**Kick-off: spare planet carrier with one-way clutch**

Workshops that repair 250 to 350 W geared e-bike hub motors need a replacement for the unit that wears first: the planet carrier, complete with its planets and one-way clutch. It gears the rotor down to the wheel and lets the wheel coast without turning the rotor. We plan 50,000 a year.

**It must fit the motor as it is**
- Sun 21 teeth, ring 93 teeth, module 1, 20° pressure angle. Both have teeth 12 mm wide, lying 16.5 to 28.5 mm from the axle's shoulder.
- Fixed 15 mm axle with a 20 mm shoulder. Its square-ended key is 5 x 5 x 12 mm, of tempered steel, and stands 2 mm proud.
- Behind the gears there is room for 80 mm across.

**Duty**
- Wheel torque: 50 Nm peak; 40 Nm sustained at 80 rpm, for 3,000 hours.
- Seen from the gear side, the carrier holds clockwise and runs free anticlockwise.
- It may turn no more than 5° before it holds full torque.
- No clicking when coasting, at wheel speeds up to 300 rpm.
- Mass: 0.65 kg at most.

**Surroundings**
The unit runs inside a closed hub shell that keeps water out. It must take up the drive at -10 °C. Before that it may lie in a bag on a dealer's shelf for a year without rusting.

**Service**
A mechanic fits the unit with hand tools, and can replace a single gear with a hand puller.

**Cost and making**
Works cost is to stay under 12 euros. We are a maker of small transmission parts. Two people at benches with small hand-fed presses must assemble the whole year's volume; there is no money for an automatic line.

---

**What the carrier has to hold**

The carrier stands still while driving, so it takes the reaction of both ring and sun. At 50 Nm on the wheel that is 50 x (1 + 21/93) = 61 Nm; at 40 Nm it is 49 Nm. The ratio is 93/21 = 4.43.

Sun and ring fix the planets: (93 - 21)/2 = 36 teeth, on a radius of (21 + 36)/2 = 28.5 mm. Evenly spaced planets only mesh if 93 + 21 divides by their number. Four fail, six would collide, and three share the load better than two. Each pin then carries 61/(3 x 0.0285), about 710 N at the peak and 570 N sustained.

**A clutch that doesn't click**

A pawl ratchet is the cheap answer. With its pawls in step it needs at least 72 teeth to hold within 5°, and it clicks on every one. I choose rollers wedged between a round inner track and ramps in an outer race. Springs keep them seated, so the drive returns almost at once.

The wedge has an included angle of 8°. A roller holds if the tangent of half that angle, 0.070, stays below the friction of greased steel, about 0.08 at the low end. At 12° the tangent is 0.105 and the clutch could slip. The ramp is an arc, which keeps the angle nearly constant as the roller moves.

With six rollers on a 37.94 mm track, each presses with 61/(6 x 0.01897)/0.070, about 7,700 N. On a 7 x 10 mm roller with 9.4 mm of straight length, that gives about 3,180 MPa at the track. Hardened steel dents at about 4,000 MPa. Three rollers would raise the pressure by √2, to 4,500 MPa, and four would come within 3% of the limit, so I take six. Both races are 16MnCr5, case-hardened.

**No room for a clutch behind the carrier**

A separate clutch bolted behind a pin plate is easier to develop. But the clutch with its covers takes 13.4 mm, and a pin plate one pin diameter thick adds 6.5 mm. The gears would then start 24 mm from the shoulder and keep only 4.5 mm of mesh. So the outer race becomes the carrier's body, with the pins pressed straight into it.

From the shoulder, the stack is 2.5 mm of hub, a 1.5 mm back plate, the 10.4 mm race, a 1.5 mm front plate and a 1.6 mm gap. The gears run from 17.5 to 27.5 mm, inside the motor's teeth by 1 mm at each end.

Filling the 80 mm of room would add about 120 g and break the mass limit. I stop at 70 mm, which leaves 3.25 mm of race outside the pin holes, narrowing to 1.25 mm at the back face, where the rim is chamfered.

The race's 38 mm bore runs on the inner track by the lands between the pockets, with 0.06 mm of play. At 300 rpm of wheel the carrier turns at 245 rpm, so the lands slide at 0.5 m/s. Hardened, ground and greased, they get no extra bearing; a wear test must bear that out.

**Springs without plugs**

Springs in holes drilled from the rim would need six drillings and six plugs. I broach a 4 mm slot beside each pocket instead, right through the race. A small forked plunger pushes the roller over its whole length and holds the spring between its legs, so an assembler can squeeze both in together. The spring gives about 2.8 N (1.29 N/mm x 2.2 mm). The roller can back off 0.6 mm before the legs meet the slot's end, and the spring is still 1.3 mm from solid.

**Planets, bearings and pins**

Moulded nylon planets would be quiet and light. At the peak each mesh carries 50/(3 x 0.0465) = 358 N, which is about 78 MPa at the root even of a tooth that fills the 12 mm band. Moist nylon yields well below that. Steel takes it easily, but on a 10 mm wide tooth the flanks see about 785 MPa, so I case-harden the gears too: they then bear about 1,300 MPa there, and about 300 MPa at the root against 94.

Each planet turns on a 608 ball bearing with two seals. At 570 N its life is (3,300/570)³, about 190 million turns, or some 15,000 hours at 207 rpm. An 8 x 16 x 5 mm bearing would last only about 1,000 hours. The 608 is also about the cheapest bearing there is. I take clearance C3, because two press fits use up play.

The pins are headed from 23MnB4 and left unhardened, so that their tails can be riveted. The gear's load acts 8.4 mm from where the race grips the 6.51 mm shank: 710 x 8.4/27.1 = 220 MPa in bending. The headed steel's yield and notch fatigue must still be set against that. The bearing is a light press on the pin, so a planet pulls off for service.

**Closing it for the price**

The 12 euros speak against screws, which would need nuts or threads in a hardened race. Two plates of DC01, blanked from strip, close the clutch. Three headed rivets and the three pin tails hold them. The plungers are sintered, since 300,000 a year pay for the die. Rollers, bearings and circlips are bought. Races and gears are turned, broached or hobbed, hardened, and ground only on track, lands, axle bore, pin holes and bearing seats. Pockets, slots and keyway run straight through for the broach.

**Putting it together**

The front plate goes on the outer race, and the pins are pressed through it down to their collars. The body is turned over for the inner race, the rollers, and the plungers with their springs. About 1 g of light lithium grease goes in. Then come the back plate and the rivets, and all six tails are set. Each bearing is pressed into its gear and secured by a circlip, and each gear is pressed onto its pin by the inner ring.

**Check against the brief**

- Sun, ring and their tooth band: met; 36 teeth, 17.5 to 27.5 mm from the shoulder.
- Axle and key: fits; the H8 bore and 2.3 mm deep keyway should slide on by hand, to be tried on a motor. At the peak the key's flank bears 61,000/7.5/(2 x 11.6), about 350 MPa. That is under the yield of tempered C45, about 430 MPa, but far above usual practice. The key is the weakest link, and a longer hub would not help, because the key is only 12 mm long. Its steel must be confirmed on a motor, and its fatigue worked out.
- 50 Nm peak: met by calculation at clutch, teeth and, if it is C45, key; not yet shown for the pins. The clutch reaches 4,000 MPa at 96 Nm, against the 61 Nm it has to hold. I estimate 580 to 590 MPa at the slot corners and the tightest pin holes, whose fatigue must be worked out and tested.
- 3,000 hours at 40 Nm: bearings met, at about 15,000 hours; clutch, pins, teeth and key to be tested.
- Direction: met; the ramps narrow anticlockwise, so a carrier pushed clockwise jams its rollers.
- 5° before full torque: about 3° estimated, from 0.5 mm of roller travel; to be tested.
- Silent coasting to 300 rpm: no part clicks; noise and wear to be tested.
- 80 mm of room: met, 70 mm.
- 0.65 kg: met, 0.55 kg.
- Take-up at -10 °C: light grease chosen; to be tested.
- A year on the shelf: the unit is to be oiled before packing, but its plates, races, gears and pins are bare steel and would rust outdoors; oil and bag are to be chosen, then tested.
- Hand puller: up to about 1,600 N estimated; to be tested.
- 12 euros: not costed; pieces, hardening, grinding and labour must be priced before release. Blanked plates, riveting, sintered plungers and stock bearings serve it.
- Two assemblers: that allows about four minutes a unit; to be tested.

Some other weak spots stay open. The land outside each gear's circlip is 1.1 mm, and only 0.6 mm at its chamfered edge, where DIN 472 asks for 1.5 mm; spur teeth put no thrust on it, but the gear should grow by 0.9 mm, which the tooth band allows. The front plate's pin holes leave a web of only 2.25 mm, but carry no pin load. Either plate can be laid on upside down, and its rivet holes then miss, so the assembler checks them before pressing or setting any pin, until a mark for the outer face is added. At the ends of the tolerances a few bearings will have no play left, which the free-running test has to sort, and a few will sit slightly loose in the gear and could creep, so bearings and gears must be paired by size.

design.py (build123d, millimetres) builds the pieces and their assembly, and ends with product, the parts list, where each made piece names the folder of its shop programs. Its other words: bodies: what moves as one, the first standing still; joins: how the copies of a body hold; joints: a tree, each at 0 in the pose drawn; stops: copies that meet at the end of a range; springs: their two ends; order: each copy with the way it comes from, and how far; show: about six seconds of the product at work; set: formed after fitting; part_of: the larger machine; yearly: how many are made in a year; spec: the ratings, loads, sizes and flows of such a product; tolerances: datums, sizes and fits that matter, by piece.

FILE: design.py
"""Planet carrier with a one-way roller clutch, for a geared e-bike hub motor."""
from math import acos, cos, pi, radians, sin, tan

from build123d import *


# Planets
PLANETS = 3
MODULE, TEETH, PRESSURE_ANGLE, BACKLASH = 1, 36, 20, 0.1
SUN_TEETH = 21  # the motor's sun; with its ring of 93 teeth it gives 4.43 : 1
PIN_R = MODULE * (SUN_TEETH + TEETH) / 2
PIN_ANGLE = 90
GEAR_D, GEAR_W, GEAR_CHAMFER = MODULE * (TEETH + 2), 10, 0.5
GEAR_LIFT = 1.6  # above the front plate
GEAR_TURNS = (5, 5, 0)
SHOULDER_D, SHOULDER_H = 19.5, 0.8  # bears on the outer ring only
RELIEF_D, RELIEF_W = 22.4, 0.9  # run-out of the ground seat
BREAK = 0.3  # chamfer or radius of small edges
ROOT_FILLET = 0.5  # inside corners of the inner race and of the pins' shanks and tails
GRIND_STOCK = 0.1  # a side, on all seats and tracks

# Ball bearing 608-2RS, of clearance class C3 so that it keeps radial play in its two fits
BEARING_BORE, BEARING_D, BEARING_W, INNER_RING_D = 8, 22, 7, 11.8
SEAL_D, SEAL_SINK, SEAL_GAP = 19.2, 0.3, 0.05
SEAT_D = BEARING_D - 0.01  # M6: the outer ring turns against the load

# Internal circlip 22 x 1 with round eyes; ring width, lug height, plier holes and groove to DIN 472
CLIP_T, CLIP_GROOVE_D, CLIP_GROOVE_W = 1, 23, 1.1
CLIP_BORE, CLIP_OFFSET = 19, 0.5  # the ring thins toward its eyes
EYE_D, EYE_HOLE, EYE_R, EYE_ANGLE = 4, 2, 9.3, 31
GAP_ANGLE = 26  # each way from the middle of the gap
CLIP_TURNS = (203, 85, 232)

# Carrier
RACE_D, RACE_T, RIM_CHAMFER = 70, 10.4, 0.4
BACK_CHAMFER = 2  # of the race's rim, down to the back plate
FRONT_D, BACK_D, PLATE_T, PLATE_OPENING = 69, RACE_D - 2 * BACK_CHAMFER, 1.5, 30
RIVET_R, RIVET_ANGLE = 23, 36.5
RIVET_HEAD_D, RIVET_HEAD_H = 4.8, 0.9
RIVET_D, RIVET_HOLE, RIVET_SET_D, RIVET_SET_H = 3, 3.2, 4.6, 1.4
GRIP = RACE_T + 2 * PLATE_T

# Planet pin
JOURNAL_D = BEARING_BORE + 0.006  # between k5 and m5: a planet is pressed on, and pulled off for service
PIN_GROOVE_D, PIN_GROOVE_W = 7.6, 0.9  # to DIN 471 8 x 0.8; it stays empty, the bearing holds by its fit
PIN_END, PIN_CHAMFER = 1, 0.4
COLLAR_D, COLLAR_H = 11, GEAR_LIFT + SHOULDER_H
PIN_HOLE = 6.5
SHANK_D = PIN_HOLE + 0.01  # a light press in the outer race; collar and set tail hold the pin
SHANK_L = PLATE_T + RACE_T - 0.5  # ends short of the back plate, so that the set tail clamps the stack
TAIL_D, TAIL_HOLE, TAIL_SET_D, TAIL_SET_H = 3, 3.3, 5, 1.2  # stands 1.5 d from the back plate's rim
PIN_TOP = COLLAR_H + BEARING_W + PIN_GROOVE_W + PIN_END

# Inner race
AXLE_D, AXLE_CHAMFER = 15, 0.7  # H8, for the motor's 15 mm axle
# The keyway takes the axle's square-ended key, DIN 6885 B 5 x 5 x 12 of tempered steel, loaded one way only
KEY_W, KEY_DEPTH, KEY_ANGLE = 5, 2.3, 153
RECESS_D, RECESS_DEPTH, RECESS_FILLET, RECESS_CHAMFER = 27.5, 2.6, 1.2, 0.6
HUB_D, HUB_PROUD = 28, 2.5  # behind the back plate
LAND_D = 38  # the outer race's bore
TRACK_D = LAND_D - 0.06  # runs in the lands
END_FLOAT = 0.2  # of track and rollers to each plate

# Clutch; each pocket is drawn with its roller on +y and its spring on the +x side
ROLLERS, ROLLER_D, ROLLER_L = 6, 7, 10  # DIN 5402
WEDGE_ANGLE = 8  # the ramp is an arc, which keeps this angle wherever the roller jams
POCKET_ANGLE = RIVET_ANGLE - 58  # each pin and each rivet stands behind a land
RUN_ON, POCKET_FILLET = 1.3, 3.4  # room for a loaded roller to roll on
RELEASE = 0.6  # how far a roller can back off
SLOT_W, SLOT_FILLET = 4, 1  # for plunger and spring
SPRING_D, SPRING_WIRE, SPRING_COILS, SPRING_FREE, SPRING_L = 2.5, 0.3, 6, 6.5, 4.3
PLUNGER_T, PLUNGER_FLOOR, PLUNGER_GAP = SLOT_W - 0.2, 1.5, SPRING_D + 0.5
TOE_CHAMFER, TOE_LAND = 0.7, 0.2  # the plunger's legs clear the slot's corners
PLUNGER_L = PLUNGER_FLOOR + SPRING_L - RELEASE
ROLLER_Y = (TRACK_D + ROLLER_D) / 2
RAMP_X = ROLLER_Y * tan(radians(WEDGE_ANGLE))
RAMP_R = ROLLER_Y / cos(radians(WEDGE_ANGLE)) + ROLLER_D / 2  # about (RAMP_X, 0)
PLUNGER_X = ROLLER_D / 2
SLOT_END = PLUNGER_X + PLUNGER_FLOOR + SPRING_L

# Heights above the hub's end
RACE_Z = HUB_PROUD + PLATE_T
FACE_Z = HUB_PROUD + GRIP
TRACK_Z = RACE_Z + END_FLOAT
TRACK_TOP = RACE_Z + RACE_T - END_FLOAT
FLOOR_Z = TRACK_TOP - RECESS_DEPTH
GEAR_Z = FACE_Z + GEAR_LIFT
BEARING_Z = GEAR_Z + SHOULDER_H

ON_FLOOR = (Align.CENTER, Align.CENTER, Align.MIN)
HANGING = (Align.CENTER, Align.CENTER, Align.MAX)
PINS = PolarLocations(PIN_R, PLANETS, PIN_ANGLE, rotate=False)
RIVETS = PolarLocations(RIVET_R, PLANETS, RIVET_ANGLE, rotate=False)
POCKETS = PolarLocations(0, ROLLERS, POCKET_ANGLE)


def rims(builder, d):
    """The round edges of diameter d, from the lowest up."""
    circles = builder.edges().filter_by(GeomType.CIRCLE)
    return circles.filter_by(lambda edge: abs(2 * edge.radius - d) < 0.001).sort_by(Axis.Z)


def flank_point(r):
    """A point of the involute flank of the tooth gap that lies on +x."""
    pitch_r, pressure = MODULE * TEETH / 2, radians(PRESSURE_ANGLE)
    roll = acos(pitch_r * cos(pressure) / r)
    angle = (pi * MODULE / 2 + BACKLASH) / (2 * pitch_r) + tan(roll) - roll - tan(pressure) + pressure
    return r * cos(angle), r * sin(angle)


def make_planet_gear():
    root_r = GEAR_D / 2 - 2.25 * MODULE
    with BuildSketch() as gap:
        with BuildLine():
            flank = Spline([flank_point(root_r + h * MODULE) for h in (0.3, 0.6, 1, 1.5, 2, 2.4)])
            other = mirror(flank, about=Plane.XZ).edge()
            ThreePointArc(flank @ 0, (root_r, 0), other @ 0)
            Line(flank @ 1, other @ 1)
        make_face()
    with BuildPart() as gear:
        Cylinder(GEAR_D / 2, GEAR_W, align=ON_FLOOR)
        Hole(SHOULDER_D / 2)
        with Locations((0, 0, SHOULDER_H)):
            Cylinder(SEAT_D / 2, GEAR_W, align=ON_FLOOR, mode=Mode.SUBTRACT)
            Cylinder(RELIEF_D / 2, RELIEF_W, align=ON_FLOOR, mode=Mode.SUBTRACT)
        with Locations((0, 0, SHOULDER_H + BEARING_W)):
            Cylinder(CLIP_GROOVE_D / 2, CLIP_GROOVE_W, align=ON_FLOOR, mode=Mode.SUBTRACT)
        chamfer(rims(gear, GEAR_D) + [rims(gear, SEAT_D)[-1]], GEAR_CHAMFER)
        with BuildSketch():
            with PolarLocations(0, TEETH, 180 / TEETH):
                add(gap.sketch)
        extrude(amount=GEAR_W, mode=Mode.SUBTRACT)
    return gear.part


def clutch_profile(bore):
    """The outer race's bore, with a ramped pocket and a spring slot for each roller."""
    with BuildSketch() as pocket:
        with Locations((-ROLLER_D / 2 - RUN_ON, ROLLER_Y)):
            Rectangle(RUN_ON + ROLLER_D + RELEASE + BREAK, 2 * ROLLER_D, align=(Align.MIN, Align.CENTER))
        with Locations((RAMP_X, 0)):
            Circle(RAMP_R, mode=Mode.INTERSECT)
        fillet(pocket.vertices(), POCKET_FILLET)
        with Locations((0, ROLLER_Y)):
            RectangleRounded(SLOT_END, SLOT_W, SLOT_FILLET, align=(Align.MIN, Align.CENTER))
    with BuildSketch() as profile:
        Circle(bore / 2)
        with POCKETS:
            add(pocket.sketch)
    return profile.sketch


def make_outer_race():
    with BuildPart() as race:
        Cylinder(RACE_D / 2, RACE_T, align=ON_FLOOR)
        chamfer(rims(race, RACE_D)[0], BACK_CHAMFER)
        chamfer(rims(race, RACE_D)[-1], RIM_CHAMFER)
        extrude(clutch_profile(LAND_D), RACE_T, mode=Mode.SUBTRACT)
        with PINS:
            Hole(PIN_HOLE / 2)
        chamfer(rims(race, PIN_HOLE).group_by(Axis.Z)[-1], BREAK)
        with RIVETS:
            Hole(RIVET_HOLE / 2)
    return race.part


def make_inner_race():
    with BuildPart() as race:
        Cylinder(HUB_D / 2, TRACK_Z, align=ON_FLOOR)
        with Locations((0, 0, TRACK_Z)):
            Cylinder(TRACK_D / 2, TRACK_TOP - TRACK_Z, align=ON_FLOOR)
        with Locations((0, 0, TRACK_TOP)):
            CounterBoreHole(AXLE_D / 2, RECESS_D / 2, RECESS_DEPTH)
        fillet(rims(race, HUB_D)[-1], ROOT_FILLET)
        fillet(rims(race, RECESS_D)[0], RECESS_FILLET)
        chamfer(rims(race, RECESS_D)[-1], RECESS_CHAMFER)
        chamfer(rims(race, AXLE_D), AXLE_CHAMFER)
        chamfer(rims(race, TRACK_D) + [rims(race, HUB_D)[0]], BREAK)
        with BuildSketch():
            RectangleRounded(AXLE_D / 2 + KEY_DEPTH, KEY_W, ROOT_FILLET, align=(Align.MIN, Align.CENTER))
        extrude(amount=TRACK_TOP, mode=Mode.SUBTRACT)
    return race.part


def side_plate(d, pin_hole):
    with BuildPart() as plate:
        with BuildSketch():
            Circle(d / 2)
            Circle(PLATE_OPENING / 2, mode=Mode.SUBTRACT)
            with PINS:
                Circle(pin_hole / 2, mode=Mode.SUBTRACT)
            with RIVETS:
                Circle(RIVET_HOLE / 2, mode=Mode.SUBTRACT)
        extrude(amount=PLATE_T)
    return plate.part


def make_front_plate():
    return side_plate(FRONT_D, PIN_HOLE + 2 * ROOT_FILLET)


def make_back_plate():
    return side_plate(BACK_D, TAIL_HOLE)


def make_planet_pin(tail=0):
    """As riveted over, or with its tail still straight. The collar's underside is z = 0."""
    with BuildPart() as pin:
        Cylinder(COLLAR_D / 2, COLLAR_H, align=ON_FLOOR)
        Cylinder(JOURNAL_D / 2, COLLAR_H + BEARING_W, align=ON_FLOOR)
        Cylinder(PIN_GROOVE_D / 2, PIN_TOP, align=ON_FLOOR)
        with Locations((0, 0, PIN_TOP)):
            Cylinder(JOURNAL_D / 2, PIN_END, align=HANGING)
        Cylinder(SHANK_D / 2, SHANK_L, align=HANGING)
        chamfer([rims(pin, JOURNAL_D)[-1], rims(pin, SHANK_D)[0]], PIN_CHAMFER)
        fillet(rims(pin, COLLAR_D) + [rims(pin, JOURNAL_D)[0]], BREAK)
        fillet(rims(pin, SHANK_D)[-1], ROOT_FILLET)
        Cylinder(TAIL_D / 2, GRIP + tail, align=HANGING)
        fillet(rims(pin, TAIL_D)[-1], ROOT_FILLET)
        if not tail:
            with Locations((0, 0, -GRIP)):
                Cylinder(TAIL_SET_D / 2, TAIL_SET_H, align=HANGING)
            fillet(pin.edges().sort_by(Axis.Z)[0], BREAK)
    return pin.part


def make_rivet(tail=0):
    """As set, swollen into its holes, or with its tail still straight. The head's underside is z = 0."""
    with BuildPart() as rivet:
        Cylinder(RIVET_HEAD_D / 2, RIVET_HEAD_H, align=ON_FLOOR)
        fillet(rims(rivet, RIVET_HEAD_D)[-1], BREAK)
        Cylinder((RIVET_D if tail else RIVET_HOLE) / 2, GRIP + tail, align=HANGING)
        if not tail:
            with Locations((0, 0, -GRIP)):
                Cylinder(RIVET_SET_D / 2, RIVET_SET_H, align=HANGING)
            fillet(rims(rivet, RIVET_SET_D)[0], BREAK)
    return rivet.part


def make_plunger():
    """A fork round the spring: its back pushes the roller's whole length, and its legs stop on the slot's end."""
    with BuildPart() as plunger:
        Box(ROLLER_L, PLUNGER_T, PLUNGER_L - TOE_LAND, align=ON_FLOOR)
        chamfer(plunger.edges().filter_by(Axis.X).group_by(Axis.Z)[-1], TOE_CHAMFER)
        Box(ROLLER_L, PLUNGER_T - 2 * TOE_CHAMFER, PLUNGER_L, align=ON_FLOOR)
        with BuildSketch(Plane.XZ):
            RectangleRounded(ROLLER_L, PLUNGER_L, BREAK, align=(Align.CENTER, Align.MIN))
            with Locations((0, PLUNGER_FLOOR)):
                RectangleRounded(PLUNGER_GAP, PLUNGER_L, BREAK, align=(Align.CENTER, Align.MIN), mode=Mode.SUBTRACT)
        extrude(amount=PLUNGER_T, both=True, mode=Mode.INTERSECT)
    return plunger.part


def make_spring():
    with BuildPart() as spring:
        Cylinder(SPRING_D / 2, SPRING_L, align=ON_FLOOR)
        Hole(SPRING_D / 2 - SPRING_WIRE)
    return spring.part


def make_roller():
    with BuildPart() as roller:
        Cylinder(ROLLER_D / 2, ROLLER_L, align=ON_FLOOR)
        fillet(rims(roller, ROLLER_D), BREAK)
    return roller.part


def make_bearing_inner_ring():
    with BuildPart() as ring:
        Cylinder(INNER_RING_D / 2, BEARING_W, align=ON_FLOOR)
        Hole(BEARING_BORE / 2)
        chamfer(rims(ring, BEARING_BORE), BREAK)
    return ring.part


def make_bearing_outer_ring():
    """With its balls and its two rubber seals."""
    with BuildPart() as ring:
        Cylinder(BEARING_D / 2, BEARING_W, align=ON_FLOOR)
        Hole(INNER_RING_D / 2 + SEAL_GAP)
        with Locations((0, 0, 0), (0, 0, BEARING_W)):
            Cylinder(SEAL_D / 2, 2 * SEAL_SINK, mode=Mode.SUBTRACT)
        chamfer(rims(ring, BEARING_D), BREAK)
    return ring.part


def make_circlip():
    """Sprung into its groove, with the gap toward +x."""
    eyes = PolarLocations(EYE_R, 2, -EYE_ANGLE, 2 * EYE_ANGLE, endpoint=True)
    with BuildPart() as clip:
        with BuildSketch():
            Circle(CLIP_GROOVE_D / 2)
            with Locations((CLIP_OFFSET, 0)):
                Circle(CLIP_BORE / 2, mode=Mode.SUBTRACT)
            reach = CLIP_GROOVE_D * tan(radians(GAP_ANGLE))
            Polygon((0, 0), (CLIP_GROOVE_D, -reach), (CLIP_GROOVE_D, reach), align=None, mode=Mode.SUBTRACT)
            with eyes:
                Circle(EYE_D / 2)
                Circle(EYE_HOLE / 2, mode=Mode.SUBTRACT)
        extrude(amount=CLIP_T)
    return clip.part


def in_slot(pocket, x):
    """A place on the axis of a pocket's spring, with z pointing away from the roller."""
    return pocket * Location((x, ROLLER_Y, RACE_Z + RACE_T / 2), (0, 90, 0))


if __name__ == "__main__":
    gear, pin, rivet, circlip = make_planet_gear(), make_planet_pin(), make_rivet(), make_circlip()
    inner_ring, outer_ring = make_bearing_inner_ring(), make_bearing_outer_ring()
    roller, plunger, spring = make_roller(), make_plunger(), make_spring()
    assembly = Compound(children=[
        Rot(0, 0, KEY_ANGLE) * make_inner_race(),  # Inner race-1
        Pos(0, 0, RACE_Z) * make_outer_race(),  # Outer race-1
        Pos(0, 0, RACE_Z + RACE_T) * make_front_plate(),  # Front plate-1
        Pos(0, 0, HUB_PROUD) * make_back_plate(),  # Back plate-1
        *[at * Pos(0, 0, FACE_Z) * rivet for at in RIVETS],  # Rivet
        *[at * Pos(0, 0, FACE_Z) * pin for at in PINS],  # Planet pin
        *[at * Pos(0, ROLLER_Y, TRACK_Z) * roller for at in POCKETS],  # Roller
        *[in_slot(at, PLUNGER_X) * plunger for at in POCKETS],  # Plunger
        *[in_slot(at, SLOT_END - SPRING_L) * spring for at in POCKETS],  # Spring
        *[at * Pos(0, 0, BEARING_Z) * inner_ring for at in PINS],  # Bearing inner ring
        *[at * Pos(0, 0, BEARING_Z) * outer_ring for at in PINS],  # Bearing outer ring
        *[at * Location((0, 0, GEAR_Z), turn) * gear for at, turn in zip(PINS, GEAR_TURNS)],  # Planet gear
        *[at * Location((0, 0, BEARING_Z + BEARING_W), turn) * circlip for at, turn in zip(PINS, CLIP_TURNS)],  # Circlip
    ])

UP, DOWN = [0, 0, 1], [0, 0, -1]
planets, rollers = range(1, PLANETS + 1), range(1, ROLLERS + 1)


def copies(numbers, *names):
    return [f"{name}-{n}" for name in names for n in numbers]


product = {
    "name": "Planet carrier with one-way clutch",
    "part_of": "geared e-bike hub motor",
    "yearly": 50000,
    "pieces": {
        "Inner race": {"folder": "inner_race", "material": "case-hardening steel 16MnCr5", "finish": "steel"},
        "Outer race": {"folder": "outer_race", "material": "case-hardening steel 16MnCr5", "finish": "blasted steel"},
        "Front plate": {"folder": "front_plate", "material": "steel DC01", "finish": "steel"},
        "Back plate": {"folder": "back_plate", "material": "steel DC01", "finish": "steel"},
        "Rivet": {"folder": "rivet", "material": "cold-heading steel C10C", "finish": "zinc steel", "set": True},
        "Planet pin": {"folder": "planet_pin", "material": "bolt steel 23MnB4", "finish": "steel", "set": True},
        "Planet gear": {"folder": "planet_gear", "material": "case-hardening steel 16MnCr5", "finish": "steel"},
        "Plunger": {"folder": "plunger", "material": "sintered steel", "finish": "sintered steel"},
        "Spring": {"folder": "spring", "material": "spring steel", "finish": "steel"},
        "Roller": {"bought": "cylindrical roller DIN 5402 7 x 10, hardened and ground",
                   "material": "bearing steel 100Cr6", "finish": "steel", "grams": 3},
        "Bearing inner ring": {"bought": "BEARING 608 2RS C3", "material": "bearing steel 100Cr6", "finish": "steel", "grams": 3},
        "Bearing outer ring": {"bought": "BEARING 608 2RS C3", "material": "bearing steel 100Cr6", "finish": "black", "grams": 9},
        "Circlip": {"bought": "internal retaining ring 22 x 1 with round eyes",
                    "material": "spring steel", "finish": "blackened spring steel", "grams": 1},
    },
    "bodies": {
        "hub": ["Inner race-1"],
        "carrier": ["Outer race-1", "Front plate-1", "Back plate-1", *copies(rollers, "Spring"),
                    *copies(planets, "Rivet", "Planet pin", "Bearing inner ring")],
        **{f"planet {n}": copies([n], "Planet gear", "Bearing outer ring", "Circlip") for n in planets},
        # Roller and plunger are not joined: the spring keeps them together, and the roller also spins
        **{f"roller {n}": copies([n], "Roller", "Plunger") for n in rollers},
    },
    "joins": [join for n in planets for join in (
        [f"Planet pin-{n}", "Outer race-1", "press"],
        [f"Planet pin-{n}", "Back plate-1", "stake"],
        [f"Rivet-{n}", "Back plate-1", "stake"],
        [f"Bearing inner ring-{n}", f"Planet pin-{n}", "press"],
        [f"Bearing outer ring-{n}", f"Planet gear-{n}", "press"],
        [f"Circlip-{n}", f"Planet gear-{n}", "snap"])],
    "joints": [
        # One way only: seen from the gears it runs free anticlockwise, and clockwise the rollers jam
        {"name": "freewheel", "type": "hinge", "on": "hub", "moves": "carrier", "at": [0, 0, RACE_Z], "axis": UP},
        *[{"name": f"spin {n}", "type": "hinge", "on": "carrier", "moves": f"planet {n}",
           "at": (at * Pos(0, 0, BEARING_Z)).position, "axis": UP} for n, at in zip(planets, PINS)],
        # A roller backs off along the track, and under load rolls on past 0 as the races give
        *[{"name": f"release {n}", "type": "slide", "on": "carrier", "moves": f"roller {n}",
           "at": in_slot(at, 0).position, "axis": at.x_axis.direction, "range": [0, RELEASE]}
          for n, at in zip(rollers, POCKETS)],
    ],
    "stops": [stop for n in rollers for stop in (
        {"joint": f"release {n}", "at": 0, "between": [f"Roller-{n}", "Outer race-1"]},
        {"joint": f"release {n}", "at": RELEASE, "between": [f"Plunger-{n}", "Outer race-1"]})],
    "springs": [{"copy": f"Spring-{n}", "from": [f"roller {n}", in_slot(at, SLOT_END - SPRING_L).position],
                 "to": ["carrier", in_slot(at, SLOT_END).position]} for n, at in zip(rollers, POCKETS)],
    "order": [  # the tails of pins and rivets are set once the back plate and the rivets are in
        {"put": ["Outer race-1"]},
        {"put": ["Front plate-1"], "from": UP, "travel": 10},
        {"put": copies(planets, "Planet pin"), "from": UP, "travel": 20},
        {"put": ["Inner race-1"], "from": DOWN, "travel": 20},
        {"put": copies(rollers, "Roller"), "from": DOWN, "travel": 20},
        *[step for n, at in zip(rollers, POCKETS) for step in (
            {"group": f"pusher {n}", "steps": [
                {"put": [f"Plunger-{n}"]},
                {"put": [f"Spring-{n}"], "from": at.x_axis.direction, "travel": 10}]},
            {"put": [f"@pusher {n}"], "from": DOWN, "travel": 20})],
        # Pockets, lands and the track's faces get 1 g of light lithium grease; the plates keep it in
        {"put": ["Back plate-1"], "from": DOWN, "travel": 20},
        {"put": copies(planets, "Rivet"), "from": UP, "travel": 20},
        *[step for n in planets for step in (
            {"group": f"wheel {n}", "steps": [
                {"put": [f"Planet gear-{n}"]},
                {"put": copies([n], "Bearing outer ring", "Bearing inner ring"), "from": UP, "travel": 15},
                {"put": [f"Circlip-{n}"], "from": UP, "travel": 10}]},
            {"put": [f"@wheel {n}"], "from": UP, "travel": 20})],
    ],
    "show": [
        {"move": {f"spin {n}": 720 for n in planets}, "seconds": 3, "steady": True},
        {"move": {f"release {n}": RELEASE / 4 for n in rollers}, "seconds": 0.2},
        {"move": {"freewheel": 360, **{f"spin {n}": 720 + 360 * SUN_TEETH / TEETH for n in planets}},
         "seconds": 3, "steady": True},
        {"move": {f"release {n}": 0 for n in rollers}, "seconds": 0.2},
    ],
    "tolerances": {  # the three press fits of each planet
        "Planet pin": {"features": [{"at": [JOURNAL_D / 2, 0, COLLAR_H + BEARING_W / 2], "size": "js5"},
                                    {"at": [SHANK_D / 2, 0, -SHANK_L / 2], "size": [0, 0.006]}]},
        "Planet gear": {"features": [{"at": [SEAT_D / 2, 0, GEAR_W / 2], "size": "JS6"}]},
    },
    "spec": {
        "grams": 550,
        "loads": [{"on": f"Planet gear-{n}", "newtons": 710, "way": Vector(at.position.Y, -at.position.X).normalized()}
                  for n, at in zip(planets, PINS)],  # 50 N m at the wheel, 61 N m on the clutch
    },
}
